**Kick-off: four-wheeled outdoor delivery rover**

An integrator wants a delivery rover that it can fit to one customer's site, a campus with paved paths. It carries parcels and groceries from a depot to the buildings. The integrator adds its own software, adapts the equipment and does the servicing. We expect to build 25 a year.

What it must do:

- Carry 55 kg in at least 40 litres of closed, locked space, loaded from either kerb.
- Drive at 1 m/s and run three hours on a charge at an average of 160 W. The on-board supply is 24 V.
- Climb a 20 % ramp fully loaded, and stand on it with the power off.
- Turn round on a path 1.3 m wide, also when loaded.
- Clear a 100 mm stone.
- Stay within 1,000 mm long, 760 mm wide and 900 mm high, for gates and the service van, and under 80 kg empty.
- Work in rain, to IP44.
- Withstand a 150 N push by hand on the edge of an open door.

If it dies on a path, one person must be able to push it away with no more than 150 N and get the goods out. Drive wear parts must be replaceable with the cargo box in place.

It has to accept the integrator's navigation kit. The lidar is 85 mm across and 74 mm high, fixed by four M3 screws on a 44 mm square, and needs a view all round. The computer measures 170 × 120 × 55 mm.

This is a mid-priced product. Cost matters, but a rover stranded on site costs the buyer more than a better part. We are a small sheet-metal and machining shop. Twenty-five a year will not pay for large moulds, and our deburring tumbler takes nothing longer than 300 mm.

**Design reasoning**

**The turn sets the drive**

I start with the 1.3 m path. With front wheels steered to 30° on a 544 mm wheelbase, the rear axle's middle runs on a radius of 544 / tan 30° = 0.94 m, which is far too wide. So the wheels stay fixed and the rover turns by running its two sides apart. Its tyres then stay inside a circle of √(874² + 684²) = 1,110 mm.

Skidding costs torque. I estimate 68 kg empty, so 123 kg loaded, or 302 N a wheel. On dry asphalt at a friction of 0.8, with a half wheelbase of 272 mm and a half track of 285 mm, 0.69 of each tyre's grip has to come from the drive. That is 2 × 0.69 × 0.8 × 302 N × 0.165 m = 55 N m a side, or about 57 with losses. Using the full 1,000 mm of length would allow a 670 mm wheelbase, but the same sum then gives 61 N m. I keep 544.

A 24 V, 200 W brushed motor with a 78.7:1 planetary gearhead gives 24 N m continuously and 61 N m at its driver's 25 A limit. At 58 rpm a 330 mm tyre runs at 1.0 m/s. The 20 % ramp takes 237 N, or 19.5 N m a side, which leaves 4.5 N m for rolling drag within the continuous rating. A spring-applied brake on each motor holds 0.5 × 78.7 = 39 N m.

Four wheel motors would save the transmission. But the chassis is rigid, so on uneven paving one wheel can lift, and its neighbour then needs the whole side's torque. Each of the four would have to be as strong as a side motor. One motor a side, joined to both wheels, needs only two.

**Belts beside a low floor**

Each wheel gets its own toothed belt, 8 mm pitch and 30 mm wide, which needs no oil near the electronics. With the other wheel in the air it pulls 61 N m / 0.028 m = 2.2 kN, against 3.1 kN permitted. The axle stands 34 mm above the floor's top face. A 22-tooth pulley with its 60 mm flange leaves 4 mm there; 24 teeth would leave about 1.5.

The outer belt runs 59.5 mm from the shoulder of the gearhead's 19 mm shaft. Hung on that shaft alone it would bend it to 2,180 × 59.5 / 673 = 193 MPa, reversed at every turn and raised by the keyway. So a plate on two pillars carries a 6806 bearing outboard of both pulleys.

The stub axles are C45, 20 mm at the bearings. On the outer-belt axle the pull acts 42 mm from the inner bearing's middle, which gives 117 MPa. With 40 mm between the 6204 bearings, the belt puts 4.5 kN on the inner one. A wheel that carries 600 N with 480 N of side force adds 98 N m / 0.040 m = 2.4 kN at right angles. Together that is 5.1 kN, under the static rating of about 6.6 kN. At the outer bearing those 98 N m bend the axle to 125 MPa, its highest stress. Its fatigue strength there, beside a sharp shoulder, has to be worked out. The near wheel's belt runs 34 mm further in, so its axle and housing reach in by the same amount. Each housing is turned and milled from 6061 and slides 2 mm each way in the wall, pushed by a jack screw, to tension its belt.

The hull is welded from 5052 sheet: 5 mm sides for the housings and a 3 mm floor. Each drive stands on its own 4 mm belly plate under an opening in the floor. To change a belt, the technician takes off the end panels and that side's wheels and hubs, lifts out the batteries, draws that side's axle cartridges out of their pulleys and lets the drive down. The equipment bay stands on a trestle between the drives and stays put, as does the cargo box.

**A box that opens to both kerbs**

A single roof lid would swing the lidar and its cable, and would open toward one kerb only. I fix a 115 mm wide spine along the roof, put the lidar on it, and hang a door on each side that takes half the roof with it. Each leaf's inner edge is rolled about its hinge at a 10 mm radius, so the seam to the spine stays 4 mm at every angle and admits no finger.

A 90 N gas spring acts 82 mm from the hinge with the door shut. That is 7.3 N m against an estimated 6 N m of door. Ribs of 4 mm sheet reach stop pins at 80°. A motor-driven bolt locks each door.

At this volume nearly everything is laser-cut and bent, or machined. Flat plates too long for the tumbler have their exposed edges chamfered on the router. The doors' white sides are 8 mm ASA, routed. Only the end covers and the cargo liner are thermoformed, in ABS, over simple plugs. Front and rear covers share one form and differ in their drilled holes.

**Water, power and leads**

I expect some water past the seals and give it a way out. Gutters under the roof seams lead to drip trays outside the cargo room. The liner has an unbroken floor. Below it, the deck drains outside the hull, and the hatch over the electronics sits on a coaming 8 mm high with a foam gasket.

Two 12.8 V, 30 Ah lithium iron phosphate blocks hold 768 Wh; 80 % of that lasts 3.8 h at 160 W. Lead-acid at 24 V and 20 Ah would give 2.4 h on the same sum. A 60 A fuse sits in the link between the blocks, and each drive has its own 20 A fuse and contactor pole. Stop button, key switch and freewheel handle lie in series with the contactor's coil and the brakes, so any of them cuts both drives, and the first two also put the brakes on. The handle lifts both brakes by Bowden cables, without power. On the ramp 237 N against about 100 N of drag would let a loaded rover run away if the handle stayed turned, so it springs back when let go. That closes its switch again, so the controller keeps the drives off until the key is turned off and on.

Motor leads pass between the belts to the bay's rear wall. Leads to the box rise through four slit grommets in the deck, and the lidar's cable runs inside the spine.

**Building it**

The hull is welded and coated, then the belly plates go on. Each drive is lowered in with both belts and a wheel pulley lying in each. The axle cartridges slide into those pulleys from outside. Batteries, the filled bay, rails and end panels follow. The box is built separately and bolted to the rails with six M5 screws. Its leads are plugged in through the deck opening before hatch and liner go in. Wheels come last.

**Against the brief**

- Size: met, 874 × 684 × 806 mm.
- Mass: 68 kg by estimate; to be weighed.
- Payload: 55 kg on paving; to be tested. I do not claim it for rough ground.
- Volume: met. The block above the flat floor, 386 × 413 × 261 mm, is 41.6 litres, and the flared sides add more.
- Loading from either kerb: met.
- Speed: 1.0 m/s on the tyre's free diameter, with nothing to spare. A loaded tyre rolls on a little less, so this is to be tested; if it falls short, the motor has to run faster. Running time: met by calculation, 3.8 h.
- Ramp: met by calculation. With 100 N of drag added, the climb takes 28 N m a side against 61 at peak; standing takes 19.5 against 39 braked. As 28 is over the continuous 24, the longest climb that the motors bear has to be worked out.
- Turning: the 1,110 mm circle fits. A loaded turn on dry asphalt needs 57 of the 61 N m peak, well over the continuous rating, so such turns must be short. A warm motor has to wait, or turn in arcs. To be tested: a friction of 0.86 would use up all 61 N m, and paving with more grip calls for a stronger motor and driver.
- Ground clearance: met, 120 mm under the lowest screw heads.
- IP44: missed at the cargo room. Each gutter leaves it through a notch in the bulkhead, 31 mm wide, which stays about 9 mm open above the gutter's lip. Beyond the bulkheads the roof's seams are open, so a 1 mm wire can get in that way. Each notch needs a screen finer than 1 mm that lets the gutter run and clears the door's rolled edge; its shape has to be worked out. The door seals turn the cargo room's upper corners on a radius of 22 mm, and the door's own corner lies 31 mm from its centre. A plug of 8 mm ASA, bonded into the door, fills the 9 mm between and squeezes the seal by 2 mm, as the door does elsewhere. The deck's 8 mm drains have screens with 0.8 mm openings, too fine for the 1 mm wire that IP44 must keep out. Whether water still runs off through them before it tops the 8 mm coaming is to be tested. For the hull, to be tested: the end panels have no gaskets and rely on laps and 0.8 mm weep slots.
- Door push: 150 N at the lower edge, 340 mm from the hinge, puts about 270 MPa in the pins' M6 roots if both ribs share it. Pushed at a corner, one rib may take nearly all of it, about 540 MPa, and stainless pins, which yield at 450, could bend. Hinge and stop pins are therefore of 12.9 steel, which yields at 1,080 MPa, with a zinc-flake coating against rust, as electroplating can make such steel brittle. The hinge blocks rely on the grip of two M5 screws each, 26 mm apart, and that isn't enough. The push asks 1.0 kN of each screw if shared and 2.0 kN at a corner; a stainless M5 clamped with 4.5 kN grips about 0.9 kN at a friction of 0.2. The blocks would slip in their 5.5 mm holes, so each needs two dowels, still to be sized; then to be tested.
- Dead rover: missed. About 100 N should push it, which is to be tested, but the release handle sits on the front slope, 300 mm above the ground, where one person can't hold it and push upright. It belongs in the front cover. A way for its two cables past the equipment bay, and a joint in them that parts when the box comes off, have to be worked out. A key in the front cover opens the right door only.
- Drive service with the box in place: met.
- Navigation kit: both units fit. The lidar's window stands 24 mm above the door edges, so it sees all round, but to the sides it meets the ground only beyond about 5 m. A depth camera covers the front. A close view to the sides and rear is missed: a small child there could go unseen. Both sides and the rear need short-range sensors that stop the drives, at some cost in power. Their range, their places clear of wheels and doors, and their leads have to be worked out. The pedestal is bolted on, and the height limit leaves 94 mm to raise it.
- Cost: not costed; parts and shop hours have to be priced.

**Next**

The model that follows doesn't have the release handle in the front cover, the short-range sensors, the screens at the gutters' notches or the hinge blocks' dowels. Release waits for all four, for the open sums and the pricing, and for the tests named above, with the door pushed at its corner.

design.py (build123d, millimetres) builds the pieces and their assembly, and ends with product, the parts list, where each made piece names the folder of its shop programs. Its other words: bodies: what moves as one, the first standing still; joins: how the copies of a body hold; joints: a tree, each at 0 in the pose drawn; stops: copies that meet at the end of a range; loops: pins that close a linkage; couples: gears, screws, belts and cables; rolls: how it runs on the floor; cables: drawn only; order: each copy with the way it comes from, and how far; show: about six seconds of the product at work; along: threaded on before the wire is fixed; carries: the load of its use; yearly: how many are made in a year; spec: the ratings, loads, sizes and flows of such a product; drives: what moves each axis; tools: tool points with their payload. Part 1 of 4:

FILE: design.py
"""Skid-steered delivery rover: a four-wheeled base with a gull-wing cargo box and a roof lidar. The rear is +x."""

import functools
from math import acos, atan2, cos, degrees, hypot, pi, radians, sin, tan

from build123d import *


CLEAR = {3: 3.4, 4: 4.5, 5: 5.5, 6: 6.6, 8: 9}  # ISO 273 medium
PITCH = {3: 0.5, 4: 0.7, 5: 0.8, 6: 1, 8: 1.25}
CLINCH_HOLE = {3: 4.2, 4: 5.4, 5: 6.4}
LEAD = 0.5  # the usual lead-in chamfer
SKIN, PLATE, WALL_T = 2, 3, 5  # gauges of 5052 sheet, each bent on a radius of its thickness

# Wheels. A name that ends in _Y is a distance out from the middle plane.
WHEELBASE, TRACK = 544, 570
TYRE_D, TYRE_W, LUGS, LUG_H, LUG_W, LUG_ANGLE = 330, 114, 16, 9, 17, 42
AXLE_Z = TYRE_D / 2
RIM_D, RIM_W, BEAD_D, WELL_D, RIM_WALL = 198, 100, 178, 152, 1.5  # 7 inch bead
DISC_Y, DISC_T = 294, 3
RIM_PCD, HUB_PCD, HUB_D, HUB_PILOT, HUB_T, SPIGOT_D = 76, 38, 94, 56, 10, 16
VALVE_Z, VALVE_D, VALVE_ANGLE = 19.5, 8, 221
WHEEL_TURNS = (30, 125)

# Hull
HULL_Y, HULL_BOTTOM, HULL_TOP, HULL_TOP_X = 212, 128, 360, 290
NOSE_X, SLOPE, NOSE_BOTTOM, BELLY_X, NOSE_LIP = 424, 42, 174, 372, 230
NOSE_TOP = HULL_TOP - (NOSE_X - HULL_TOP_X) * tan(radians(SLOPE))
WALL_Y, FLOOR_Z = HULL_Y - WALL_T, HULL_BOTTOM + PLATE
LEDGE, WEEP_X, WEEP = (6, 172), 345, (30, 0.8)
PANEL_Y, PANEL_SCREW_Y, PANEL_SCREWS = 211, 195, (22, 86, 150)  # places on a slope are measured down it
NOSE_SCREW_Y, NOSE_SCREW_Z = 106, 216
HATCH_Y, HATCH_TOP, HATCH_BOTTOM = 99, 4, 202
WINDOW_Y, WINDOW_TOP = 93, 12
GASKET_W, GASKET_T, GASKET_GAP, HOOK, HOOK_PLAY = 5, 4, 3, 7, 0.2  # the battery door's gasket, free and squeezed, and its hook
LATCH_Y, LATCH_AT, SWITCH_HOLE, STOP_HOLE = 77, 47, 19, 22.3
STOP_AT, KEY_AT, POWER_AT, CHARGE_AT = (43, -164), (82, -151), (121, -151), (47, 134)
STATUS_AT, STATUS_PITCH, STATUS_ROWS, PIPE_D = (118, 146), 16, 18, 3
SIDE_SCREW_X, SIDE_SCREW_Z = 247, 349
FREEWHEEL_AT = (100, 0)  # the brakes' release handle, on the front slope

# Top rails, 20 mm slotted profile with 6 mm slots
RAIL, RAIL_X, SLOT, SLOT_LIP, SLOT_WIDE, SLOT_DEEP, RAIL_BORE = 20, 288, 6.2, 1.8, 11, 6.1, 4.2
RAIL_Y, RAIL_Z = HULL_Y - RAIL / 2, HULL_TOP + RAIL / 2
BLOCK_L, BLOCK_STEP = 48, 16

# Axle bearings, 6204 in H7 seats, and lip seal DIN 3760
AXLE_D, BEARING_D, BEARING_W, BEARING_GAP = 20, 47, 14, 26
SEAL_SHAFT, SEAL_D, SEAL_W = 25, 40, 7
HOUSING_D, HOUSING_SPIGOT, HOUSING_LIP = 58, 54, 2
CLIP_D, CLIP_T, CLIP_W, CLIP_GROOVE, CLIP_LAND = 49.5, 1.75, 4.4, 1.85, 6  # DIN 472 for a 47 bore
PAD_L, PAD_H, PAD_T, PAD_R, PAD_BOLTS, BACKING_T, BACKING_TOP = 86, 62, 12, 6, (68, 42), 6, 38
TAKE_UP = 2  # to tension its belt, a housing slides so far each way in the wall's slots
JACK_BLOCK, JACK_AT, JACK_SCREWS, JACK_L = (16, 36, 14), 59, [(0, -11), (0, 11)], 25
SPACER_D, SPACER_BORE, AXLE_FLANGE_D, AXLE_FLANGE_T = 26, 41, 50, 10
SEAT_L = 2 * BEARING_W + BEARING_GAP
HOUSING_L = SEAT_L + HOUSING_LIP + SEAL_W
HUB_Y = DISC_Y - HUB_T

# Belt drive, 8 mm pitch with round teeth (ISO 13050): each wheel has its own belt, half round both pulleys
# With one wheel in the air, the other's belt takes its side's whole torque: 2180 N at the drive's limit, of the 3100 N that it may carry.
TEETH, BELT_PITCH, BELT_W, BELT_BACK, BELT_TOOTH, CORD = 22, 8, 30, 2.2, 3.4, 0.69
PULLEY_D = round(TEETH * BELT_PITCH / pi - 2 * CORD, 2)
GROOVE_W, GROOVE_DEEP, GROOVE_TIP = 5.5, 3.5, 0.8
BELT_Y, BELT_STEP = 172, BELT_W + 4  # the far wheel's belt; the near wheel's runs a step further in
PULLEY_W, FLANGE_D, FLANGE_T, END_WASHER_T = BELT_W + 3, 60, 2, 5
PULLEY_Y = BELT_Y - PULLEY_W / 2
KEY, KEY_L, KEY_DEEP, KEY_HUB = 6, 40, 3.5, 2.8  # DIN 6885 A
MOTOR_X, MOTOR_Z = -80, 170  # for belts of 560 and 880
GEARHEAD_D, GEARHEAD_L, MOTOR_D, MOTOR_L, BRAKE_D, BRAKE_L = 75, 95, 65, 115, 62, 48
OUTLETS, OUTLET_R = {"motor": -185, "brake": -218, "encoder": -240}, MOTOR_D / 2 + 3
YOKE_Z, YOKE_R, YOKE_W, YOKE_T, YOKE_PIN, YOKE_ARM, YOKE_SWING, ANCHOR_Z, BOWDEN_D = -229, 33.5, 10, 3, 5, 53, 10, -196, 4  # the brake's hand release, and the lug for its cable
MOTOR_PILOT, MOTOR_PCD, MOTOR_TAP, SHAFT_D, SHAFT_SEAT, SHAFT_TAP, SHAFT_KEY_L = 50, 65, 12, 19, 80, 18, 70
BRACKET_Y, BRACKET_T, BRACKET_L, BRACKET_TOP = 107, 12, 124, 206
BRACKET_FEET = (-54, -36, 36, 54)
BELLY_WAY, BELLY_WAY_END, BELLY_LAP, BELLY_T, BELLY_ROWS = BRACKET_L + 4, 156, 16, 4, (-188, -70, 50)  # each drive comes out downward, on a plate of its own
JOURNAL_D, JOURNAL_L, COLLAR_D, COLLAR_L, SHAFT_WASHER_T = 30, 6.5, 34, 2, 4
SUPPORT_D, SUPPORT_W = 42, 7  # 6806, outboard of the motor's pulleys
SUPPORT_BORE = SUPPORT_D + 0.02  # G7: the outer ring slides in it
SUPPORT_Y, SUPPORT_PLATE = 190, (116, 54, 10)
PILLAR_X, PILLAR_D, PILLAR_SPIGOT, PILLAR_REACH, PILLAR_TAP = 46, 22, 12, 4, 17

# Battery and equipment bay
BATTERY, BATTERY_X = (167, 181, 77), 260
TRAY_SIDE, TRAY_END, TRAY_PLAY, STRAP_W, STRAP_T, STRAP_Z = 26, 20, 3, 25, 1.5, 17
TONGUE_Y, TONGUE_H, SLING_X, SLING_H = 54, 100, 55, 140
BAY_L, BAY_W, BAY_H, BAY_Z = 296, 372, 150, 210
TRESTLE_W, TRESTLE_Y, BAY_SEATS = 20, 149, [(0, -132), (0, 132)]
BAY_FRONT = RAIL - RAIL_X
BAY_REAR, BAY_FLOOR = BAY_FRONT + BAY_L, BAY_Z + SKIN
BAY_HANGERS, BAY_WAYS = (-120, 120), ((-40, 230), (0, 230), (40, 230))

# Electrics. A unit: its size, the span of its two M4 screws, and its place on the bay's floor (x, y) or rear wall (y, z).
BOARD_T, BOARD_R, POST = 1.6, 2, 10
CONTROL_SIZE, CONTROL_AT, POWER_SIZE, POWER_BOARD_AT, STATUS_SIZE, BOARD_EDGE = (150, 100), (0, 298), (70, 120), (88, 292), (84, 44), 5
DRIVER, CONTACTOR, FUSE_BLOCK = ((54, 90, 28), 36), ((60, 44, 46), 44), ((100, 50, 30), 80)
DRIVERS_AT, CONTACTOR_AT, FUSE_BLOCK_AT = ((-159, 290), (-103, 290)), (150, 250), (136, 318)
COMPUTER, ROUTER, CONVERTER, INTERFACE, INERTIAL = ((170, 120, 55), 182), ((90, 70, 26), 102), ((74, 74, 32), 86), ((75, 50, 25), 88), ((56, 36, 22), 68)
COMPUTER_AT, ROUTER_AT, CONVERTERS_AT, INTERFACE_AT, INERTIAL_AT = (-125, -62), (-165, 130), ((-58, 130), (-58, 48)), (-170, 48), (-170, -150)
EAR_W, EAR_T = 10, 3

# Cargo box
PLINTH_X, PLINTH_Y, PLINTH_R = 292, 215, 4
DECK_Z, DECK_Y, FLARE, SILL_TOP = HULL_TOP + RAIL, 211, 40, 444
BOX_Y, SIDE_T, SIDE_R, SIDE_EDGE = 275, 8, 22, 3
SIDE_IN = BOX_Y - SIDE_T
SIDE_CORNERS = [(252, 425), (392, 508), (392, 653), (259, 732)]
ROOF_X, ROOF_Z, SPINE_Y, LEAF_Y, KINK_Y, TAIL_X = 259, 707, 57.5, 63.5, 122, 305
PANE_RISE, TAIL_FALL, WING_FALL, WING_X, BLEND_R = 9, 22.5, 29.5, 352, 10
COVER_X, COVER_Y, COVER_TOP, COVER_FALL, COVER_R, COVER_T = 387, 265, (308, 684), 17, 45, 2.9
COVER_LEAN = 12  # of the rim, from upright
BUMPER_Z, BUMPER_Y, BUMPER_RISE, CHIN = 465, 165, 22, (244, 386)
SMILE, SMILE_Y, SMILE_RISE, SMILE_RUNOUT = ((COVER_X, 562), (367, 522), (COVER_X, 505)), (155, 235, 262), 22, 24
LAMP_Y, LAMP_Z, LAMP, LAMP_STEM, LAMP_GASKET = 246, 604, (16, 38, 4), 8, 1
LIDAR_X, LIDAR_D, LIDAR_H, PEDESTAL, PEDESTAL_T, PEDESTAL_H, GLAND_X = -191, 85, 74, 104, 11, 25, -30

# Box frame and door gear
BULKHEAD_X, SCUPPER = 240, 12
SEAL_GAP, SEAL_PRESS, SEAL_T, TRIM_W, SEAL_GRIP = 6, 2, 2, 14, 6  # every door seal stands so far proud of its gap, and follows a frame that is 1 out
SILL_Y, EDGE_R = SIDE_IN - SEAL_GAP, 14  # a bulkhead's upper corners are rounded
DECK_BOLTS, RISER_X, RISER_Y, GROMMET_D, COVER_WAY = (-170, 0, 170), 257, 30, 20, 24
COAMING, COAMING_W, COAMING_H, COAMING_LAND = (428, 350), 15, 8, 4.5  # round the deck's opening, measured on its screws
HATCH_SIDE_SCREWS, HATCH_END_SCREWS, HATCH_SEAL, SEALING_WASHER_T = (-160, 0, 160), (-90, 90), (12, 11), 2
DRAIN_D, DRAIN_X, DRAIN_AT = 8, 222, 7.5
DRIP_Z, DRIP_Y, DRIP_L, DRIP_FALL, DRIP_LIP = 640, 190, 76, 10, 8
SPINE_DEEP, GUTTER, GUTTER_ANGLE, GUTTER_CLEAR = 40, 27, 115, 17  # what stands beside the gutter keeps so far outboard of the hinge
SEAM, ROLL_R, ROLL, BULB_W = 4, 10, 115, 12  # a leaf's inner edge is rolled about its hinge, and keeps this seam to the spine at every angle
HINGE_Y, HINGE_Z, HINGE_D, DOOR_OPEN = SPINE_Y + SEAM + ROLL_R, ROOF_Z - ROLL_R, 8, 80
HINGE_W, HINGE_T, HINGE_PLAY, HINGE_TAPS = 14, 24, 1, (14, 12)
HINGE_SCREWS = [(25, -46), (25, -20)]  # outboard of the hinge and below it
STOP_ARM, STOP_ANGLE, STOP_SLOT = 40, -18, 9
TUBE_AT, TUBE_D, TUBE_WALL = (225, 678), 40, 2
RIB_T, RIB_R, RIB_W, RIB_BOTTOM, RIB_FLANGE, RIB_FLANGE_TOP = 4, 5, 45, 454, 35, 690
BUSH_D, BUSH_L, BUSH_FLANGE_D, BUSH_FLANGE_T = 10, 7.5, 15, 1
RIB_X = BULKHEAD_X - HINGE_T - HINGE_PLAY - BUSH_FLANGE_T
RIB_SCREW_X, RIB_SCREWS, HEM_X, HEM_Z, HEM_SCREWS = 189, (475, 560, 645), 170, 709, (-150, 0, 150)
PANEL_HOLE = 5.5  # for M4: the plastic panel grows more than its frame
INSERT_D, INSERT_L, INSERT_FLANGE, INSERT_HOLE, CHEEK_INSERT_L = 5.6, 5.5, (8, 0.8), 6, 8  # M4 heat-set inserts
STRUT_FOOT, STRUT_HEAD, STUD_HOLE, STUD_WASHER = (213, 490), (158, 690), 8.4, (8.4, 16, 1.6)
BOLT_AT, BOLT_D, BOLT_STROKE, BOLT_NOSE, BOLT_SCREWS = (236, 480), 10, 10, 16, 34
STRIKE_D, LOCK_WASHER, LOCK_SETTING = 14, (5.3, 15, 2), 1.5  # the lock is set so far each way to squeeze the door's seals
STRIKE_T, STRIKE_EDGE, STRIKE_LIP, STRIKE_ANGLE, STRIKE_SCREWS = 2, 14, (20, 20), 30, [(2, -15), (2, 15)]
CHEEK_Y, CHEEK_T, CHEEK_SCREWS = 204, 10, (440, 610, 675)
CAMERA_Z, CAMERA_LENSES, CAMERA_SCREWS, LENS_D = 600, (-30, 0, 30), 96, 12
ANTENNA_AT, RECEIVER_X, RELEASE_AT = (130, 606), 333, (-85, 598)
LINER_X, LINER_Y, LINER_H, LINER_T, LINER_DRAFT, DIMPLE_R, DIMPLE_H = 198, 245, 32, 2.7, 10, 16, 5.5
PEDESTAL_SCREWS, PEDESTAL_TAP, LIDAR_SCREWS, GLAND_D = (88, 72), 7.2, 44, 20


def both(points):
    """An outline from its right half."""
    return [*points, *((-p[0], *p[1:]) for p in reversed(points))]


def oblong(length, width, corner=0):
    return both([(length / 2, -width / 2, corner), (length / 2, width / 2, corner)])


def ring(pcd, count=4, start=0):
    return [(pcd / 2 * cos(radians(start + 360 * k / count)), pcd / 2 * sin(radians(start + 360 * k / count))) for k in range(count)]


def grid(length, width):
    return [(x * length / 2, y * width / 2) for x in (-1, 1) for y in (-1, 1)]


def outline(plane, points):
    """A sketch of one polygon; a third number rounds that corner."""
    with BuildSketch(plane) as sketch:
        with BuildLine():
            Polyline([p[:2] for p in points], close=True)
        make_face()
        for x, y, r in (p for p in points if len(p) > 2 and p[2]):
            fillet(sketch.vertices().sort_by_distance((x, y, 0))[0], r)
    return sketch.sketch


def slab(plane, points, thickness, mode=Mode.ADD):
    """Extrudes an outline along the plane's normal."""
    extrude(outline(plane, points), amount=thickness, dir=plane.z_dir, mode=mode)


def turned(points, mode=Mode.ADD):
    """Revolves an outline of (radius, z) about Z."""
    revolve(outline(Plane.XZ, points), Axis.Z, mode=mode)


def holes(plane, places, d, depth, mode=Mode.SUBTRACT):
    """Round holes along the plane's normal."""
    with BuildSketch(plane) as sketch:
        with Locations(*places):
            Circle(d / 2)
    extrude(sketch.sketch, amount=depth, dir=plane.z_dir, mode=mode)


def bosses(plane, places, d, height):
    holes(plane, places, d, height, Mode.ADD)


def tapped(plane, places, d, depth):
    """Blind threads along the plane's normal, each with its tap drill three pitches deeper."""
    core, floor = (d - PITCH[d]) / 2, depth + 3 * PITCH[d]
    section = outline(Plane.XZ, [(0, 0), (d / 2, 0), (d / 2, depth), (core, depth), (core, floor), (0, floor + core * tan(radians(20)))])
    for x, y in places:
        at = plane.location * Pos(x, y)
        revolve(at * section, Axis(at.position, plane.z_dir), mode=Mode.SUBTRACT)


def setback(angle, radius):
    """From a sharp corner to where its radius begins."""
    return radius * tan(radians(abs(angle)) / 2)


def bend(plane, start, end, angle, t, r=None):
    """Bends a sheet that lies on the plane, left of the edge from start to end: up for a positive angle.
    Returns the plane of the next flat, with its origin in the middle of the bend's far edge and y pointing on."""
    a, b, up, r = plane.from_local_coords(start), plane.from_local_coords(end), plane.z_dir, r or t
    along = (b - a).normalized()
    middle = (a + b) / 2
    centre = middle + up * (t + r if angle > 0 else -r)
    way = -along if angle > 0 else along
    add(Solid.revolve(Face(Wire.make_polygon([a, b, b + up * t, a + up * t])), abs(angle), Axis(centre, way)))
    turn = Axis((0, 0, 0), way)
    return Plane(centre + (middle - centre).rotate(turn, abs(angle)), -along, up.rotate(turn, abs(angle)))


def flange(plane, start, end, angle, length, t, r=None, corner=0):
    """A bend and a rectangular flat of that length beyond it."""
    flat, half = bend(plane, start, end, angle, t, r), hypot(end[0] - start[0], end[1] - start[1]) / 2
    slab(flat, both([(half, 0), (half, length, corner)]), t)
    return flat


def on(plane, *point):
    """Where a point lies on a plane."""
    local = plane.to_local_coords(Vector(*point))
    return local.X, local.Y


HALF_TURN = Rot(0, 0, 180)
TURNS = (Location(), HALF_TURN)
REAR_SLOPE = Plane((HULL_TOP_X, 0, HULL_TOP), (cos(radians(SLOPE)), 0, -sin(radians(SLOPE))), (sin(radians(SLOPE)), 0, cos(radians(SLOPE))))
COVER_RIM = Plane((COVER_TOP[0], 0, COVER_TOP[1]), (0, 1, 0), (cos(radians(COVER_LEAN)), 0, -sin(radians(COVER_LEAN))))


# ---------------------------------------------------------------- hull

AXLES = (-WHEELBASE / 2, WHEELBASE / 2)
LIP_X = NOSE_X - SKIN
KNEE_BACK = setback(90 - SLOPE, 2 * SKIN)
KNEE = (NOSE_X - HULL_TOP_X) / cos(radians(SLOPE)) - KNEE_BACK  # where a slope bends into its nose


def make_hull_side():
    """The left wall; turned half round it is the right one."""
    plane = Plane.XZ.offset(WALL_Y)
    shoulder = HULL_TOP_X - SKIN / sin(radians(SLOPE))
    nose = HULL_TOP - (LIP_X - shoulder) * tan(radians(SLOPE))
    with BuildPart() as side:
        slab(plane, both([(BELLY_X, HULL_BOTTOM, 2 * PLATE), (LIP_X, NOSE_BOTTOM, 2 * PLATE), (LIP_X, nose, SKIN + 1), (shoulder, HULL_TOP)]), WALL_T)
        with BuildSketch(plane):
            with Locations(*((x, AXLE_Z) for x in AXLES)):
                SlotCenterToCenter(2 * TAKE_UP, HOUSING_SPIGOT + 0.5)
                with Locations(*grid(*PAD_BOLTS)):
                    SlotCenterToCenter(2 * TAKE_UP, CLEAR[6])
        extrude(amount=WALL_T, mode=Mode.SUBTRACT)
        holes(plane, both([(AXLES[1] - JACK_AT, AXLE_Z + v) for _, v in JACK_SCREWS]), CLEAR[5], WALL_T)
        holes(plane, [(-SIDE_SCREW_X, SIDE_SCREW_Z), (SIDE_SCREW_X, SIDE_SCREW_Z)], CLEAR[6], WALL_T)
    return side.part


def make_panel_ledge():
    """Welded inside a wall under each slope, for the panel's nuts; x runs down the slope."""
    half = WALL_Y - PANEL_SCREW_Y
    with BuildPart() as ledge:
        slab(Plane.XY, [(LEDGE[0], -half, 2), (LEDGE[1], -half, 2), (LEDGE[1], half, 2), (LEDGE[0], half, 2)], PLATE)
        holes(Plane.XY, [(down, 0) for down in PANEL_SCREWS], CLINCH_HOLE[5], PLATE)
    return ledge.part


BRACKET_BOLTS = [(MOTOR_X + x, -BRACKET_Y - BRACKET_T / 2) for x in BRACKET_FEET]
BELLY_ROW, BELLY_END_ROW = (BELLY_WAY + BELLY_LAP) / 2, BELLY_WAY_END + BELLY_LAP / 2
BELLY_SCREWS = [*((MOTOR_X + x, y) for x in (-BELLY_ROW, BELLY_ROW) for y in (*BELLY_ROWS, BELLY_END_ROW)), (MOTOR_X, BELLY_END_ROW)]


def make_hull_floor():
    """Belly, with a way out for each drive, both chins and the lips behind the noses. The end panels shed splashes by their laps;
    what seeps through leaves by four weep slots along the walls, which the weld skips."""
    plane = Plane.XY.offset(HULL_BOTTOM)
    chin = degrees(atan2(NOSE_BOTTOM - HULL_BOTTOM, LIP_X - BELLY_X))
    low, high = setback(chin, 2 * PLATE), setback(90 - chin, 2 * PLATE)
    run = hypot(NOSE_BOTTOM - HULL_BOTTOM, LIP_X - BELLY_X) - low - high
    with BuildPart() as floor:
        slab(plane, both([(BELLY_X - low, -WALL_Y), (BELLY_X - low, WALL_Y)]), PLATE)
        for way in (1, -1):
            x = way * (BELLY_X - low)
            ramp = flange(plane, (x, -way * WALL_Y), (x, way * WALL_Y), chin, run, PLATE)
            lip = bend(ramp, (WALL_Y, run), (-WALL_Y, run), 90 - chin, PLATE)
            top, sill = (z - NOSE_BOTTOM - high for z in (NOSE_LIP, HATCH_BOTTOM - SKIN))
            slab(lip, both([(WALL_Y, 0), (WALL_Y, top - 8), (WALL_Y - 8, top), (WINDOW_Y, top, 3), (WINDOW_Y, sill, 3)]), PLATE)
            holes(lip, [on(lip, 0, y, NOSE_SCREW_Z) for y in (-NOSE_SCREW_Y, NOSE_SCREW_Y)], CLINCH_HOLE[5], PLATE)
        for way in (1, -1):
            notch = both([(BELLY_WAY / 2, -HULL_Y), (BELLY_WAY / 2, BELLY_WAY_END, 8)])
            slab(plane, [(way * (MOTOR_X + x), way * y, *r) for x, y, *r in notch], PLATE, Mode.SUBTRACT)
            holes(plane, [(way * x, way * y) for x, y in BELLY_SCREWS], CLINCH_HOLE[5], PLATE)
        with BuildSketch(plane):
            with GridLocations(2 * WEEP_X, 2 * WALL_Y, 2, 2):
                Rectangle(WEEP[0], 2 * WEEP[1])
        extrude(amount=PLATE, mode=Mode.SUBTRACT)
    return floor.part


def make_belly_plate():
    """Carries the left drive, and is bedded in liquid gasket under floor and wall; turned half round it is the right one. To change a belt, that side's
    axle cartridges are drawn out of their pulleys and the drive is let down on this plate; box."""
    half = BELLY_WAY / 2 + BELLY_LAP - 0.5
    with BuildPart() as plate:
        slab(Plane.XY, [(MOTOR_X + x, y, 5) for x, y in both([(half, 1 - HULL_Y), (half, BELLY_WAY_END + BELLY_LAP)])], BELLY_T)
        holes(Plane.XY, BELLY_SCREWS, CLEAR[5], BELLY_T)
        holes(Plane.XY, BRACKET_BOLTS, CLEAR[6], BELLY_T)
    return plate.part


def make_bay_trestle():
    """Welded across the floor between the drives, to carry the equipment bay's rear end."""
    plane, x, y = Plane.XY.offset(BAY_Z - PLATE), TRESTLE_W / 2, TRESTLE_Y - 2 * PLATE
    with BuildPart() as trestle:
        slab(plane, oblong(2 * x, 2 * y), PLATE)
        for way in (1, -1):
            flange(plane, (way * x, way * y), (-way * x, way * y), -90, BAY_Z - FLOOR_Z - 2 * PLATE, PLATE)
        holes(plane, BAY_SEATS, CLINCH_HOLE[5], PLATE)
    return trestle.part


def end_panel():
    """Adds a slope and its nose, with their screw holes, and returns the planes of both."""
    slope = REAR_SLOPE.offset(-SKIN)
    slab(slope, [(1, -PANEL_Y, 3), (KNEE, -PANEL_Y), (KNEE, PANEL_Y), (1, PANEL_Y, 3)], SKIN)
    nose = flange(slope, (KNEE, -PANEL_Y), (KNEE, PANEL_Y), SLOPE - 90, NOSE_TOP - KNEE_BACK - NOSE_BOTTOM, SKIN, corner=3)
    holes(slope, [(down, y) for down in PANEL_SCREWS for y in (-PANEL_SCREW_Y, PANEL_SCREW_Y)], CLEAR[5], SKIN)
    holes(nose, [on(nose, 0, y, NOSE_SCREW_Z) for y in (-NOSE_SCREW_Y, NOSE_SCREW_Y)], CLEAR[5], SKIN)
    return slope, nose


def make_front_panel():
    with BuildPart() as panel:
        slope, _ = end_panel()
        holes(slope, [FREEWHEEL_AT], SWITCH_HOLE + 0.2, SKIN)
    return panel.part


def board_posts(size, columns=(-1, 1)):
    return [(x * (size[0] / 2 - BOARD_EDGE), y * (size[1] / 2 - BOARD_EDGE)) for x in columns for y in (-1, 1)]


CONTROL_POSTS, POWER_POSTS, STATUS_POSTS = board_posts(CONTROL_SIZE, (-1, 0, 1)), board_posts(POWER_SIZE), board_posts(STATUS_SIZE)
STATUS_LAMPS = [((k - 1.5) * STATUS_PITCH, y * STATUS_ROWS / 2) for y in (-1, 1) for k in range(4)]
PIPE_HOLES = [(STATUS_AT[0] + x, STATUS_AT[1] + y) for x, y in STATUS_LAMPS]


def make_rear_panel():
    with BuildPart() as panel:
        slope, nose = end_panel()
        slab(slope.offset(-10), [(WINDOW_TOP, -WINDOW_Y, 4), (200, -WINDOW_Y), (200, WINDOW_Y), (WINDOW_TOP, WINDOW_Y, 4)], 20, Mode.SUBTRACT)
        sill = on(nose, 0, 0, HATCH_BOTTOM - 0.3)[1]
        slab(nose, both([(WINDOW_Y, 0), (WINDOW_Y, sill)]), SKIN, Mode.SUBTRACT)
        holes(slope, [STOP_AT], STOP_HOLE, SKIN)
        holes(slope, [KEY_AT, POWER_AT, CHARGE_AT], SWITCH_HOLE + 0.2, SKIN)
        holes(slope, PIPE_HOLES, PIPE_D, SKIN)
        holes(slope, [(STATUS_AT[0] + x, STATUS_AT[1] + y) for x, y in STATUS_POSTS], CLINCH_HOLE[3], SKIN)
    return panel.part


DOOR_SLOPE, DOOR_DROP = REAR_SLOPE.offset(GASKET_GAP), NOSE_TOP - KNEE_BACK - HATCH_BOTTOM - 2 * SKIN


def make_battery_door():
    """Lies over the window on its gasket; its toe is turned in over the window's sill and hooks down behind the floor's lip."""
    toe, reach = WINDOW_Y - 1, GASKET_GAP + PLATE + HOOK_PLAY - SKIN
    with BuildPart() as door:
        slab(DOOR_SLOPE, [(HATCH_TOP, -HATCH_Y, 5), (KNEE, -HATCH_Y), (KNEE, HATCH_Y), (HATCH_TOP, HATCH_Y, 5)], SKIN)
        nose = bend(DOOR_SLOPE, (KNEE, -HATCH_Y), (KNEE, HATCH_Y), SLOPE - 90, SKIN, 2 * SKIN + GASKET_GAP)
        slab(nose, both([(HATCH_Y, 0), (HATCH_Y, DOOR_DROP - 10), (toe, DOOR_DROP - 3), (toe, DOOR_DROP)]), SKIN)
        foot = flange(nose, (toe, DOOR_DROP), (-toe, DOOR_DROP), -90, reach, SKIN)
        flange(foot, (toe, reach), (-toe, reach), 90, HOOK, SKIN, corner=3)
        holes(DOOR_SLOPE, [(LATCH_AT, -LATCH_Y), (LATCH_AT, LATCH_Y)], SWITCH_HOLE + 0.2, SKIN)
    return door.part


def make_window_gasket():
    """Foam strip along the top of the battery window and down both its sides. It turns the slope's water aside."""
    inner, top = WINDOW_Y + 0.5, WINDOW_TOP - 1
    outer = inner + GASKET_W
    half = [(KNEE, inner), (KNEE, outer), (top - GASKET_W, outer, 4)]
    with BuildPart() as gasket:
        slab(REAR_SLOPE, [(top, inner), *half, *((p[0], -p[1], *p[2:]) for p in reversed(half)), (top, -inner)], GASKET_T)
        for start, end in ((inner, outer), (-outer, -inner)):
            flange(REAR_SLOPE, (KNEE, start), (KNEE, end), SLOPE - 90, DOOR_DROP - 10, GASKET_T, 2 * SKIN)
    return gasket.part


def make_battery_tray():
    """A tongue at each end reaches the upper battery, between the terminals."""
    x, y = BATTERY[0] / 2 + TRAY_PLAY - SKIN, BATTERY[1] / 2 + TRAY_PLAY - SKIN
    with BuildPart() as tray:
        slab(Plane.XY, both([(x - 5, -y), (x - 5, 5 - y), (x, 5 - y), (x, y - 5), (x - 5, y - 5), (x - 5, y)]), SKIN)
        for way in (1, -1):
            end = bend(Plane.XY, (way * x, way * (5 - y)), (way * x, way * (y - 5)), 90, SKIN)
            slab(end, both([(y - 5, 0), (y - 5, TRAY_END - 2 * SKIN, 3), (TONGUE_Y, 2 * TRAY_END, 8), (TONGUE_Y, TONGUE_H - 2 * SKIN, 8)]), SKIN)
            wall = flange(Plane.XY, (way * (x - 5), way * y), (way * (5 - x), way * y), 90, TRAY_SIDE - 2 * SKIN, SKIN, corner=5)
            with BuildSketch(wall):
                with Locations(on(wall, 0, 0, STRAP_Z)):
                    SlotOverall(STRAP_W + 8, 5)
            extrude(amount=SKIN, mode=Mode.SUBTRACT)
    return tray.part


def rail_section():
    """The outline of the slotted profile."""
    h = RAIL / 2
    slot = [(SLOT / 2, h), (SLOT / 2, h - SLOT_LIP), (SLOT_WIDE / 2, h - SLOT_LIP), (SLOT_WIDE / 2, h - 3.4), (2.8, h - SLOT_DEEP)]
    side = [(h, h - 1), (h - 1, h), *both(slot)]
    return [(x * c - y * s, x * s + y * c) for c, s in ((1, 0), (0, 1), (-1, 0), (0, -1)) for x, y in side]


def rail(length):
    plane = Plane.YZ.offset(-length / 2)
    slab(plane, rail_section(), length)
    holes(plane, [(0, 0)], RAIL_BORE, length)


RAIL_JOINTS = (RAIL / 2 - RAIL_X, RAIL_X - RAIL / 2)
CROSS_L, CROSS_TAP = 2 * (HULL_Y - RAIL), 14


def make_long_rail():
    """Counterbored from +z for the screws of the cross rails."""
    with BuildPart() as part:
        rail(2 * RAIL_X)
        holes(Plane.XY.offset(RAIL / 2), [(x, 0) for x in RAIL_JOINTS], CLEAR[5], -RAIL)
        holes(Plane.XY.offset(RAIL / 2), [(x, 0) for x in RAIL_JOINTS], 9, -SLOT_DEEP)
    return part.part


def make_cross_rail():
    with BuildPart() as part:
        rail(CROSS_L)
        for way in (1, -1):
            holes(Plane.YZ.offset(way * CROSS_L / 2), [(0, 0)], 5, -way * CROSS_TAP)
    return part.part


def make_rail_block():
    """Hangs under a long rail and takes a side screw. Origin: where that screw enters from -y."""
    top = HULL_TOP - SIDE_SCREW_Z
    with BuildPart() as block:
        slab(Plane((0, RAIL / 2, top - RAIL)), oblong(BLOCK_L, RAIL, 2), RAIL)
        holes(Plane.XZ, [(0, 0)], 6, -RAIL)
        holes(Plane.XY.offset(top), [(x, WALL_Y - RAIL_Y) for x in (-BLOCK_STEP, BLOCK_STEP)], CLEAR[5], -RAIL)
    return block.part


# ---------------------------------------------------------------- wheels: z points out along the axle


def tyre_section(grow, half):
    """The crown and both sidewalls, so much larger than the carcass."""
    crown, bead = TYRE_D / 2 - LUG_H + grow, RIM_W / 2 - RIM_WALL
    with BuildSketch(Plane.XZ) as section:
        with BuildLine():
            for way in (1, -1):
                Polyline((BEAD_D / 2, 0), (BEAD_D / 2, way * bead), (RIM_D / 2 + 1, way * bead))
                ThreePointArc((RIM_D / 2 + 1, way * bead), (122, way * half), (crown - 16, way * (half - 4)))
            ThreePointArc((crown - 16, half - 4), (crown, 0), (crown - 16, 4 - half))
        make_face()
        fillet(section.vertices().filter_by(lambda v: abs(v.X - crown + 16) < 0.01), 4 if grow else 10)
    return section.sketch


def make_tyre():
    """Pneumatic, with staggered chevron lugs."""
    with BuildPart() as lug:
        revolve(tyre_section(LUG_H, TYRE_W / 2 - 1.5), Axis.Z)
        lean, half = tan(radians(LUG_ANGLE)), LUG_W / 2 / cos(radians(LUG_ANGLE))
        tip, knee, end = -5, 42, TYRE_W / 2
        path = [(knee * lean - tip * lean, tip), (0, knee), (-4, end)]
        slab(Plane.XZ.offset(-TYRE_D / 2 - 1), [*((x + half, z) for x, z in path), *((x - half, z) for x, z in reversed(path))], 40, Mode.INTERSECT)
    with BuildPart() as tyre:
        revolve(tyre_section(0, TYRE_W / 2), Axis.Z)
        other = mirror(lug.part, Plane.XY, mode=Mode.PRIVATE)
        add([Rot(0, 0, 180 * k / LUGS) * (other if k % 2 else lug.part) for k in range(2 * LUGS)])
        inner = RIM_W / 2 - RIM_WALL - 8
        turned([(BEAD_D / 2 - 1, -inner), (RIM_D / 2, -inner), (120, -inner - 10, 30), (136, -inner - 7, 8), (TYRE_D / 2 - LUG_H - 4, 0, 90), (136, inner + 7, 8), (120, inner + 10, 30), (RIM_D / 2, inner), (BEAD_D / 2 - 1, inner)], Mode.SUBTRACT)
    return tyre.part


VALVE_SEAT = Rot(0, 0, VALVE_ANGLE) * Pos(WELL_D / 2, 0, VALVE_Z) * Rot(0, 90, 0)


def make_rim():
    """Pressed steel, with a well and a flat disc."""
    w, t, web = RIM_W / 2, RIM_WALL, DISC_Y - TRACK / 2
    outer = [(RIM_D / 2, w - t), (BEAD_D / 2, w - t), (BEAD_D / 2, w - 16, 4 + t), (WELL_D / 2 + t, w - 23, 4)]
    inner = [(WELL_D / 2, w - 23 + t / 2, 4 + t), (BEAD_D / 2 - t, w - 16 + t / 2, 4), (BEAD_D / 2 - t, w, 2), (RIM_D / 2 - 3, w), (RIM_D / 2 - 2, w + 1.5), (RIM_D / 2, w + 1.5)]
    flip = lambda points: [(p[0], -p[1], *p[2:]) for p in reversed(points)]
    with BuildPart() as rim:
        turned([*outer, *flip(outer), *flip(inner), (WELL_D / 2, web), (HUB_PILOT / 2, web), (HUB_PILOT / 2, web + DISC_T), (WELL_D / 2, web + DISC_T, 3), *inner])
        holes(Plane.XY.offset(web), ring(RIM_PCD), CLEAR[6], DISC_T)
        holes(Plane(VALVE_SEAT).offset(-2), [(0, 0)], VALVE_D, 6)
    return rim.part


def make_valve():
    """A snap-in stem with its cap, pointing to -z from the inside of the well."""
    with BuildPart() as valve:
        turned([(0, -24), (4, -24, 1), (4, -15), (3, -15), (3, -12), (VALVE_D / 2, -4), (VALVE_D / 2, RIM_WALL + 2), (0, RIM_WALL + 2)])
    return valve.part


HUB_OUTLINE = [(SPIGOT_D / 2 + LEAD, 0), (HUB_D / 2 - LEAD, 0), (HUB_D / 2, LEAD), (HUB_D / 2, HUB_T - LEAD), (HUB_D / 2 - LEAD, HUB_T), (HUB_PILOT / 2 - 0.05, HUB_T),
               (HUB_PILOT / 2 - 0.05, HUB_T + DISC_T - LEAD), (HUB_PILOT / 2 - 0.05 - LEAD, HUB_T + DISC_T), (SPIGOT_D / 2, HUB_T + DISC_T), (SPIGOT_D / 2, LEAD)]


def make_hub():
    with BuildPart() as hub:
        turned(HUB_OUTLINE)
        holes(Plane.XY, ring(RIM_PCD), 6, HUB_T)
        holes(Plane.XY, ring(HUB_PCD, start=45), CLEAR[5], HUB_T + DISC_T)
    return hub.part


# ---------------------------------------------------------------- axles and belt drive

AXLE_END = PULLEY_Y + 0.5  # short of the pulley's face, so that the end washer clamps
AXLE_SEAT, AXLE_SHOULDER, AXLE_FACE, AXLE_L = (y - AXLE_END for y in (WALL_Y, WALL_Y + SEAT_L, HUB_Y, DISC_Y + 6))
AXLE_BACK, AXLE_TAP, KEY_AT_Z = AXLE_FACE - AXLE_FLANGE_T, 20, 3 + KEY_L / 2
SLIP_R, K6_R, SPIGOT_R = AXLE_D / 2 - 0.02, AXLE_D / 2 + 0.005, SPIGOT_D / 2 - 0.02
AXLE_OUTER = [(AXLE_FLANGE_D / 2, AXLE_FACE - LEAD), (AXLE_FLANGE_D / 2 - LEAD, AXLE_FACE), (SPIGOT_R, AXLE_FACE), (SPIGOT_R, AXLE_L - 1), (SPIGOT_R - 1, AXLE_L)]


def axle_inner(end):
    """An axle's outline from its inner end to its flange."""
    return [(SLIP_R - LEAD, end), (SLIP_R, end + LEAD), (SLIP_R, end + AXLE_SEAT - 1), (K6_R, end + AXLE_SEAT - 0.5), (K6_R, AXLE_SHOULDER), (SEAL_SHAFT / 2 - 0.5, AXLE_SHOULDER),
            (SEAL_SHAFT / 2, AXLE_SHOULDER + 1.5), (SEAL_SHAFT / 2, AXLE_BACK - 1), (SEAL_SHAFT / 2 + 1, AXLE_BACK), (AXLE_FLANGE_D / 2 - LEAD, AXLE_BACK), (AXLE_FLANGE_D / 2, AXLE_BACK + LEAD)]


def key_seat(radius, middle, length):
    with BuildSketch(Plane.YZ.offset(radius - KEY_DEEP)) as seat:
        with Locations((0, middle)):
            SlotOverall(length, KEY, rotation=90)
    extrude(seat.sketch, amount=KEY_DEEP + 1, mode=Mode.SUBTRACT)


def stub_axle(end):
    """With a wheel flange; its inner end lies at that z."""
    with BuildPart() as axle:
        turned([(0, end), *axle_inner(end), *AXLE_OUTER, (0, AXLE_L)])
        tapped(Plane.XY.offset(end), [(0, 0)], 8, AXLE_TAP)
        key_seat(AXLE_D / 2, end + KEY_AT_Z, KEY_L)
        holes(Plane.XY.offset(AXLE_BACK), ring(HUB_PCD, start=45), 5, AXLE_FLANGE_T)
    return axle.part


def make_axle():
    return stub_axle(0)


def make_long_axle():
    """For the wheel near the motor, whose belt runs further in."""
    return stub_axle(-BELT_STEP)


SEAT_END, HOUSING_END, LIP_D = SEAT_L - WALL_T, HOUSING_L - WALL_T, SEAL_D - 4


def spigot_end(reach):
    return -WALL_T - reach - CLIP_LAND


def bearing_housing(reach):
    """z = 0 lies on the hull's wall, bedded in liquid gasket, and the inner bearing lies so far inside that wall.
    Both bearings go in from the spigot's end, behind a circlip; the seal goes in from the other."""
    spigot, body, seat, seal, end = HOUSING_SPIGOT / 2, HOUSING_D / 2, BEARING_D / 2, SEAL_D / 2, spigot_end(reach)
    with BuildPart() as housing:
        slab(Plane.XY, oblong(PAD_L, PAD_H, PAD_R), PAD_T)
        turned([(0, end), (spigot - LEAD, end), (spigot, end + LEAD), (spigot, 0), (body, 0), (body, HOUSING_END - 1), (body - 1, HOUSING_END), (0, HOUSING_END)])
        turned([(0, end), (seat + LEAD, end), (seat, end + LEAD), (seat, SEAT_END), (LIP_D / 2, SEAT_END), (LIP_D / 2, HOUSING_END - SEAL_W),
                (seal, HOUSING_END - SEAL_W), (seal, HOUSING_END - LEAD), (seal + LEAD, HOUSING_END), (0, HOUSING_END)], Mode.SUBTRACT)
        holes(Plane.XY.offset(end + CLIP_LAND), [(0, 0)], CLIP_D, -CLIP_GROOVE)
        holes(Plane.XY, grid(*PAD_BOLTS), CLEAR[6], PAD_T)
    return housing.part


def make_housing():
    return bearing_housing(0)


def make_long_housing():
    """For the wheel near the motor: it reaches in, so that this belt too runs close beside its bearing."""
    return bearing_housing(BELT_STEP)


def make_backing_plate():
    """Drops over a housing's spigot, stiffens the wall and takes the bolts."""
    x, fork, foot = PAD_L / 2, HOUSING_SPIGOT / 2 + 0.2, 1 - PAD_H / 2
    with BuildPart() as plate:
        slab(Plane.XY, both([(fork, 0), (fork, foot, 2), (x, foot, PAD_R), (x, BACKING_TOP, 2 * PAD_R)]), BACKING_T)
        holes(Plane.XY, [(0, 0)], 2 * fork, BACKING_T)
        holes(Plane.XY, grid(*PAD_BOLTS), 6, BACKING_T)
    return plate.part


def make_jack_block():
    """Screwed to the hull's wall behind a wheel. Its set screw, along x, pushes the housing away from the motor."""
    length, width, high = JACK_BLOCK
    with BuildPart() as block:
        slab(Plane.XY, oblong(length, width, 2), high)
        holes(Plane.XY, JACK_SCREWS, 5, high)
        holes(Plane.YZ.offset(-length / 2), [(0, high / 2)], 6, length)
    return block.part


def sleeve(bore, outside, length, edge=0.3):
    r = outside / 2
    with BuildPart() as part:
        turned([(bore / 2, 0), (r - edge, 0), (r, edge), (r, length - edge), (r - edge, length), (bore / 2, length)])
    return part.part


INNER_SPACER, OUTER_SPACER = (AXLE_D + 0.2, SPACER_D), (SPACER_BORE, BEARING_D - 0.2)
LONG_GAP = BEARING_GAP + BELT_STEP
PULLEY_HUB_D, PULLEY_L = 28, WALL_Y - PULLEY_Y


def make_inner_spacer():
    return sleeve(*INNER_SPACER, BEARING_GAP)


def make_outer_spacer():
    return sleeve(*OUTER_SPACER, BEARING_GAP)


def make_long_inner_spacer():
    return sleeve(*INNER_SPACER, LONG_GAP)


def make_long_outer_spacer():
    return sleeve(*OUTER_SPACER, LONG_GAP)


GROOVE_R, TIP_R, TIP_REACH = PULLEY_D / 2 - GROOVE_DEEP + GROOVE_W / 2, PULLEY_D / 2 - GROOVE_TIP, GROOVE_W / 2 + GROOVE_TIP
TIP_ANGLE = degrees(acos((GROOVE_R**2 + TIP_R**2 - TIP_REACH**2) / (2 * GROOVE_R * TIP_R)))  # from a groove's middle to where its rounded tip meets the rim
TIP_CENTRE = Vector(TIP_R, 0).rotate(Axis.Z, TIP_ANGLE)
FLANK = TIP_CENTRE + (Vector(GROOVE_R, 0) - TIP_CENTRE) * GROOVE_TIP / TIP_REACH  # where tip and groove meet


def teeth(width):
    """A pulley's rim, with round grooves and rounded tips."""
    r, pitch = PULLEY_D / 2, 360 / TEETH
    before, after, following = (Vector(r, 0).rotate(Axis.Z, angle) for angle in (-TIP_ANGLE, TIP_ANGLE, pitch - TIP_ANGLE))
    with BuildLine(mode=Mode.PRIVATE) as tooth:
        RadiusArc(before, (FLANK.X, -FLANK.Y), -GROOVE_TIP)
        ThreePointArc((FLANK.X, -FLANK.Y), (r - GROOVE_DEEP, 0), FLANK)
        RadiusArc(FLANK, after, -GROOVE_TIP)
        RadiusArc(after, following, -r)
    with BuildSketch() as rim:
        make_face([Rot(0, 0, k * pitch) * edge for k in range(TEETH) for edge in tooth.edges()])
    extrude(rim.sketch, amount=width, dir=(0, 0, 1))


def keyed_bore(bore, length):
    turned([(0, 0), (bore / 2 + LEAD, 0), (bore / 2, LEAD), (bore / 2, length - LEAD), (bore / 2 + LEAD, length), (0, length)], Mode.SUBTRACT)
    slab(Plane.XY, [(0, -KEY / 2), (bore / 2 + KEY_HUB, -KEY / 2), (bore / 2 + KEY_HUB, KEY / 2), (0, KEY / 2)], length, Mode.SUBTRACT)


def make_wheel_pulley():
    """Its hub bears on the inner bearing; the end washer is its second flange."""
    flange_r, hub, top = FLANGE_D / 2, PULLEY_HUB_D / 2, PULLEY_W + FLANGE_T
    with BuildPart() as pulley:
        teeth(PULLEY_W)
        turned([(0, PULLEY_W), (flange_r, PULLEY_W), (flange_r, top), (hub + 2, top), (hub + 2, PULLEY_L - 2), (hub, PULLEY_L), (0, PULLEY_L)])
        keyed_bore(AXLE_D, PULLEY_L)
    return pulley.part


COLLAR_END, JOURNAL_R = BELT_STEP + COLLAR_L, JOURNAL_D / 2 + 0.005
JOURNAL_END = COLLAR_END + JOURNAL_L
JOURNAL_OUTLINE = [(JOURNAL_R - LEAD, JOURNAL_END), (JOURNAL_R, JOURNAL_END - LEAD), (JOURNAL_R, COLLAR_END), (COLLAR_D / 2, COLLAR_END), (COLLAR_D / 2, BELT_STEP)]
MOTOR_PULLEY_Y = BELT_Y - BELT_STEP / 2  # where a shaft's two pulleys meet


def make_motor_pulley():
    """Two stand back to back on the gearhead's shaft; the outer one's hub runs in the support bearing."""
    with BuildPart() as pulley:
        teeth(BELT_STEP)
        turned([(0, JOURNAL_END), *JOURNAL_OUTLINE, (0, BELT_STEP)])
        keyed_bore(SHAFT_D, JOURNAL_END)
    return pulley.part


def disc(bore, outside, thickness):
    with BuildPart() as part:
        bosses(Plane.XY, [(0, 0)], outside, thickness)
        holes(Plane.XY, [(0, 0)], bore, thickness)
    return part.part


def make_end_washer():
    return disc(CLEAR[8], FLANGE_D, END_WASHER_T)


def make_shaft_washer():
    return disc(CLEAR[6], COLLAR_D, SHAFT_WASHER_T)


PILLARS, PILLAR_SEAT = [(-PILLAR_X, 0), (PILLAR_X, 0)], PILLAR_REACH + 0.5
MOTOR_SCREW_HOLE, MOTOR_SCREW_SEAT, FOOT_TAP = 11, 6.5, 15
BRACKET_UP, BRACKET_DOWN = BRACKET_TOP - MOTOR_Z, HULL_BOTTOM - MOTOR_Z
BRACKET_OUTLINE = both([(BRACKET_L / 2, BRACKET_DOWN, 2), (BRACKET_L / 2, BRACKET_UP, 6)])

def make_bracket():
    """Carries a gearmotor and the pillars of its support plate. Origin: the motor's face."""
    bottom, face = Plane(origin=(0, BRACKET_DOWN, 0), x_dir=(1, 0, 0), z_dir=(0, 1, 0)), Plane.XY.offset(BRACKET_T)
    with BuildPart() as bracket:
        slab(Plane.XY, BRACKET_OUTLINE, BRACKET_T)
        turned([(0, 0), (MOTOR_PILOT / 2 + LEAD, 0), (MOTOR_PILOT / 2, LEAD), (MOTOR_PILOT / 2, BRACKET_T), (0, BRACKET_T)], Mode.SUBTRACT)
        holes(Plane.XY, ring(MOTOR_PCD, start=45) + PILLARS, CLEAR[6], BRACKET_T)
        holes(face, ring(MOTOR_PCD, start=45), MOTOR_SCREW_HOLE, -MOTOR_SCREW_SEAT)
        holes(face, PILLARS, PILLAR_SPIGOT, -PILLAR_SEAT)
        tapped(bottom, [(x, -BRACKET_T / 2) for x in BRACKET_FEET], 6, FOOT_TAP)
    return bracket.part


PILLAR_L = SUPPORT_Y - BRACKET_Y - BRACKET_T
PILLAR_END = [(PILLAR_SPIGOT / 2 - 0.02 - LEAD, -PILLAR_REACH), (PILLAR_SPIGOT / 2 - 0.02, LEAD - PILLAR_REACH), (PILLAR_SPIGOT / 2 - 0.02, 0), (PILLAR_D / 2 - LEAD, 0), (PILLAR_D / 2, LEAD)]
PILLAR_FAR_END = [(r, PILLAR_L - z) for r, z in PILLAR_END]


def make_pillar():
    """Between bracket and support plate, with a spigot in each."""
    with BuildPart() as pillar:
        turned([(0, -PILLAR_REACH), *PILLAR_END, *reversed(PILLAR_FAR_END), (0, PILLAR_L + PILLAR_REACH)])
        tapped(Plane.XY.offset(-PILLAR_REACH), [(0, 0)], 6, PILLAR_TAP)
        tapped(Plane.XY.offset(PILLAR_L + PILLAR_REACH).reverse(), [(0, 0)], 6, PILLAR_TAP)
    return pillar.part


SUPPORT_BEARING_Y = MOTOR_PULLEY_Y + COLLAR_END
SUPPORT_OUTLINE = oblong(*SUPPORT_PLATE[:2], 12)


def make_support_plate():
    """Carries the outboard bearing, so that the belts do not hang on the gearhead's shaft alone. The gearhead locates that shaft,
    so the seat is a plain bore in which the outer ring floats, and the plate slides off it by hand."""
    seat, thick = SUPPORT_BORE / 2, SUPPORT_PLATE[2]
    with BuildPart() as plate:
        slab(Plane.XY, SUPPORT_OUTLINE, thick)
        turned([(0, 0), (seat + LEAD, 0), (seat, LEAD), (seat, thick), (0, thick)], Mode.SUBTRACT)
        holes(Plane.XY, PILLARS, CLEAR[6], thick)
        holes(Plane.XY, PILLARS, PILLAR_SPIGOT, PILLAR_SEAT)
    return plate.part


def make_belt(axle):
    """From the motor to the axle at that x. Its teeth run all round, and are drawn on the free runs only."""
    middle, span = (Vector(MOTOR_X, MOTOR_Z) + Vector(axle, AXLE_Z)) / 2, Vector(axle - MOTOR_X, AXLE_Z - MOTOR_Z)
    tooth = GROOVE_W - 0.4
    with BuildPart() as belt:
        with BuildSketch(Plane(middle, span.normalized(), (0, 0, 1))):
            SlotCenterToCenter(span.length, PULLEY_D + 2 * BELT_BACK)
            SlotCenterToCenter(span.length, PULLEY_D, mode=Mode.SUBTRACT)
            with GridLocations(BELT_PITCH, PULLEY_D - 2 * BELT_TOOTH + tooth, int(span.length / BELT_PITCH) - 4, 2):
                Circle(tooth / 2)
        extrude(amount=BELT_W)
    return belt.part


MOTOR_TAIL, SHAFT_SHOULDER = -GEARHEAD_L - MOTOR_L - BRAKE_L, MOTOR_PULLEY_Y - JOURNAL_END - BRACKET_Y
SHAFT_L, SHAFT_KEY_Z = SHAFT_SHOULDER + SHAFT_SEAT, SHAFT_SHOULDER + SHAFT_SEAT / 2


def make_gearmotor():
    """Planetary gearhead, brushed motor, and one cover over brake and encoder; z = 0 is its face, and its leads leave toward +x."""
    g, m, b, pilot = GEARHEAD_D / 2, MOTOR_D / 2, BRAKE_D / 2, MOTOR_PILOT / 2 - 0.02
    with BuildPart() as case:
        turned([(0, MOTOR_TAIL), (b, MOTOR_TAIL, 2), (b, MOTOR_TAIL + BRAKE_L), (m, MOTOR_TAIL + BRAKE_L, 1), (m, -GEARHEAD_L), (g, -GEARHEAD_L, 1), (g, 0, 1),
                (pilot, 0), (pilot, 4, 1), (12.55, 4), (12.55, -24), (15, -24), (15, -30), (0, -30)])
        holes(Plane.XY, ring(MOTOR_PCD, start=45), 6, -MOTOR_TAP)
        bosses(Plane.YZ, [(0, z) for z in OUTLETS.values()], 11, OUTLET_R)
        bosses(Plane.XZ.offset(-YOKE_R - YOKE_T), [(0, YOKE_Z)], YOKE_PIN, 2 * (YOKE_R + YOKE_T))
        slab(Plane.XY.offset(ANCHOR_Z), [(0, -6), (0, 6), (-YOKE_ARM - 6, 6, 5), (-YOKE_ARM - 6, -6, 5)], 5)
        holes(Plane.XY.offset(ANCHOR_Z), [(-YOKE_ARM, 0)], BOWDEN_D + 0.4, 5)
    return case.part


def make_brake_lever():
    """The yoke of the brake's hand release, which lifts the armature against its springs. It swings about y."""
    plane, outer = Plane.XY.offset(-YOKE_W / 2), YOKE_R + YOKE_T
    with BuildPart() as yoke:
        bosses(plane, [(0, 0)], 2 * outer, YOKE_W)
        slab(Plane.XY.offset(-YOKE_T / 2), [(0, -6), (0, 6), (-YOKE_ARM - 6, 6, 5), (-YOKE_ARM - 6, -6, 5)], YOKE_T)
        holes(plane, [(0, 0)], 2 * YOKE_R, YOKE_W)
        split(bisect_by=Plane.YZ.offset(YOKE_PIN + 1), keep=Keep.BOTTOM)
        holes(Plane.XZ.offset(-outer), [(0, 0)], YOKE_PIN + 0.1, 2 * outer)
    return yoke.part


def make_gearmotor_shaft():
    r = SHAFT_D / 2 - 0.01
    with BuildPart() as shaft:
        turned([(0, -29.95), (14.9, -29.95), (14.9, -24.05), (12.5, -24.05), (12.5, SHAFT_SHOULDER), (r, SHAFT_SHOULDER), (r, SHAFT_L - LEAD), (r - LEAD, SHAFT_L), (0, SHAFT_L)])
        key_seat(SHAFT_D / 2, SHAFT_KEY_Z, SHAFT_KEY_L)
        holes(Plane.XY.offset(SHAFT_L), [(0, 0)], 6, -SHAFT_TAP)
    return shaft.part


# ---------------------------------------------------------------- cargo box

DECK_TOP = DECK_Z + PLATE
COAMING_TOP = DECK_TOP + COAMING_H
HATCH_FACE = COAMING_TOP + PLATE
RISERS = grid(2 * RISER_X, 2 * RISER_Y)
DECK_HOLES = [(x, y) for y in (-RAIL_Y, RAIL_Y) for x in DECK_BOLTS]
SIDE_FIXINGS = [(x, way * COAMING[1] / 2) for way in (-1, 1) for x in HATCH_SIDE_SCREWS]
HATCH_SCREWS = [*SIDE_FIXINGS, *((way * COAMING[0] / 2, y) for way in (-1, 1) for y in HATCH_END_SCREWS)]
FLARES = [Plane((0, way * DECK_Y, DECK_Z), (way, 0, 0), (0, -way * sin(radians(FLARE)), cos(radians(FLARE)))) for way in (1, -1)]
DRAINS = [(-DRAIN_X, DRAIN_AT), (DRAIN_X, DRAIN_AT)]


def round_coaming(out):
    """An outline so far outside the coaming's screws."""
    return oblong(COAMING[0] + 2 * out, COAMING[1] + 2 * out, 16 + out)


def flare_z(y):
    """The underside of the deck's flare."""
    return DECK_Z + (y - DECK_Y) * tan(radians(FLARE))


def pane_z(y):
    """The top of a roof leaf."""
    return ROOF_Z + max(y - KINK_Y, 0) * tan(radians(PANE_RISE))


def chin_z(x, y):
    """The underside of an end cover: a slope in the middle and a facet at each side."""
    (x0, z0), (x1, z1) = SIDE_CORNERS[:2]
    middle = BUMPER_Z - (COVER_X - x) * (BUMPER_Z - CHIN[1]) / (COVER_X - CHIN[0])
    facet = BUMPER_Z + (y - BUMPER_Y) * tan(radians(BUMPER_RISE)) - (COVER_X - x) * (z1 - z0) / (x1 - x0)
    return middle, facet


def make_deck():
    """The box's floor, flared up to a sill at each side, and open over the equipment bay.
    What is spilt leaves by a drain at each corner, over the plinth's edge and outside the hull."""
    plane = Plane.XY.offset(DECK_Z)
    low, high = setback(FLARE, 2 * PLATE), setback(90 - FLARE, 2 * PLATE)
    x, y, wing, root = PLINTH_X - SKIN, PLINTH_Y - SKIN, BULKHEAD_X + PLATE, DECK_Y - low
    run = (SILL_Y - DECK_Y) / cos(radians(FLARE)) - low - high
    corner = [(wing, root), (wing, root - PLATE), (wing + PLATE, root - PLATE), (wing + PLATE, y), (x, y, PLINTH_R)]
    with BuildPart() as deck:
        slab(plane, both([*((p[0], -p[1], *p[2:]) for p in corner), *reversed(corner)]), PLATE)
        for way in (1, -1):
            flare = flange(plane, (way * wing, way * root), (-way * wing, way * root), FLARE, run, PLATE)
            flange(flare, (wing, run), (-wing, run), 90 - FLARE, SILL_TOP - flare_z(SILL_Y) - high, PLATE)
        holes(plane, DECK_HOLES, CLEAR[5], PLATE)
        holes(plane, RISERS, GROMMET_D, PLATE)
        slab(plane, round_coaming(-COAMING_W / 2 - COAMING_LAND), PLATE, Mode.SUBTRACT)
        for flare in FLARES:
            holes(flare, DRAINS, DRAIN_D, PLATE)
    return deck.part


def make_drain_mesh():
    """A screen pressed into a drain, flush with the deck. Its woven mesh is drawn as a plain disc."""
    r = DRAIN_D / 2
    with BuildPart() as mesh:
        turned([(0, PLATE - 0.5), (r - 0.5, PLATE - 0.5), (r - 0.5, 0), (r, 0), (r, PLATE), (0, PLATE)])
    return mesh.part


def make_coaming():
    """Seal-welded round the deck's opening, from inside. It stands well above the drains, and the hatch is screwed down on it."""
    with BuildPart() as coaming:
        slab(Plane.XY, round_coaming(COAMING_W / 2), COAMING_H)
        slab(Plane.XY, round_coaming(-COAMING_W / 2), COAMING_H, Mode.SUBTRACT)
        holes(Plane.XY, HATCH_SCREWS, 4, COAMING_H)
    return coaming.part


HATCH_SEAL_IN = COAMING_W / 2 + 0.5


def make_hatch_gasket():
    """Stuck on the deck round the coaming, which lets the hatch squeeze it by a quarter."""
    width, free = HATCH_SEAL
    with BuildPart() as gasket:
        slab(Plane.XY, round_coaming(HATCH_SEAL_IN + width), free)
        slab(Plane.XY, round_coaming(HATCH_SEAL_IN), free, Mode.SUBTRACT)
    return gasket.part


def make_deck_hatch():
    """Under the liner, lapping coaming and gasket. With it off, every plug and fuse and the units on the bay's floor lie open."""
    with BuildPart() as hatch:
        slab(Plane.XY, round_coaming(HATCH_SEAL_IN + HATCH_SEAL[0] + 0.5), PLATE)
        holes(Plane.XY, HATCH_SCREWS, CLEAR[4], PLATE)
    return hatch.part
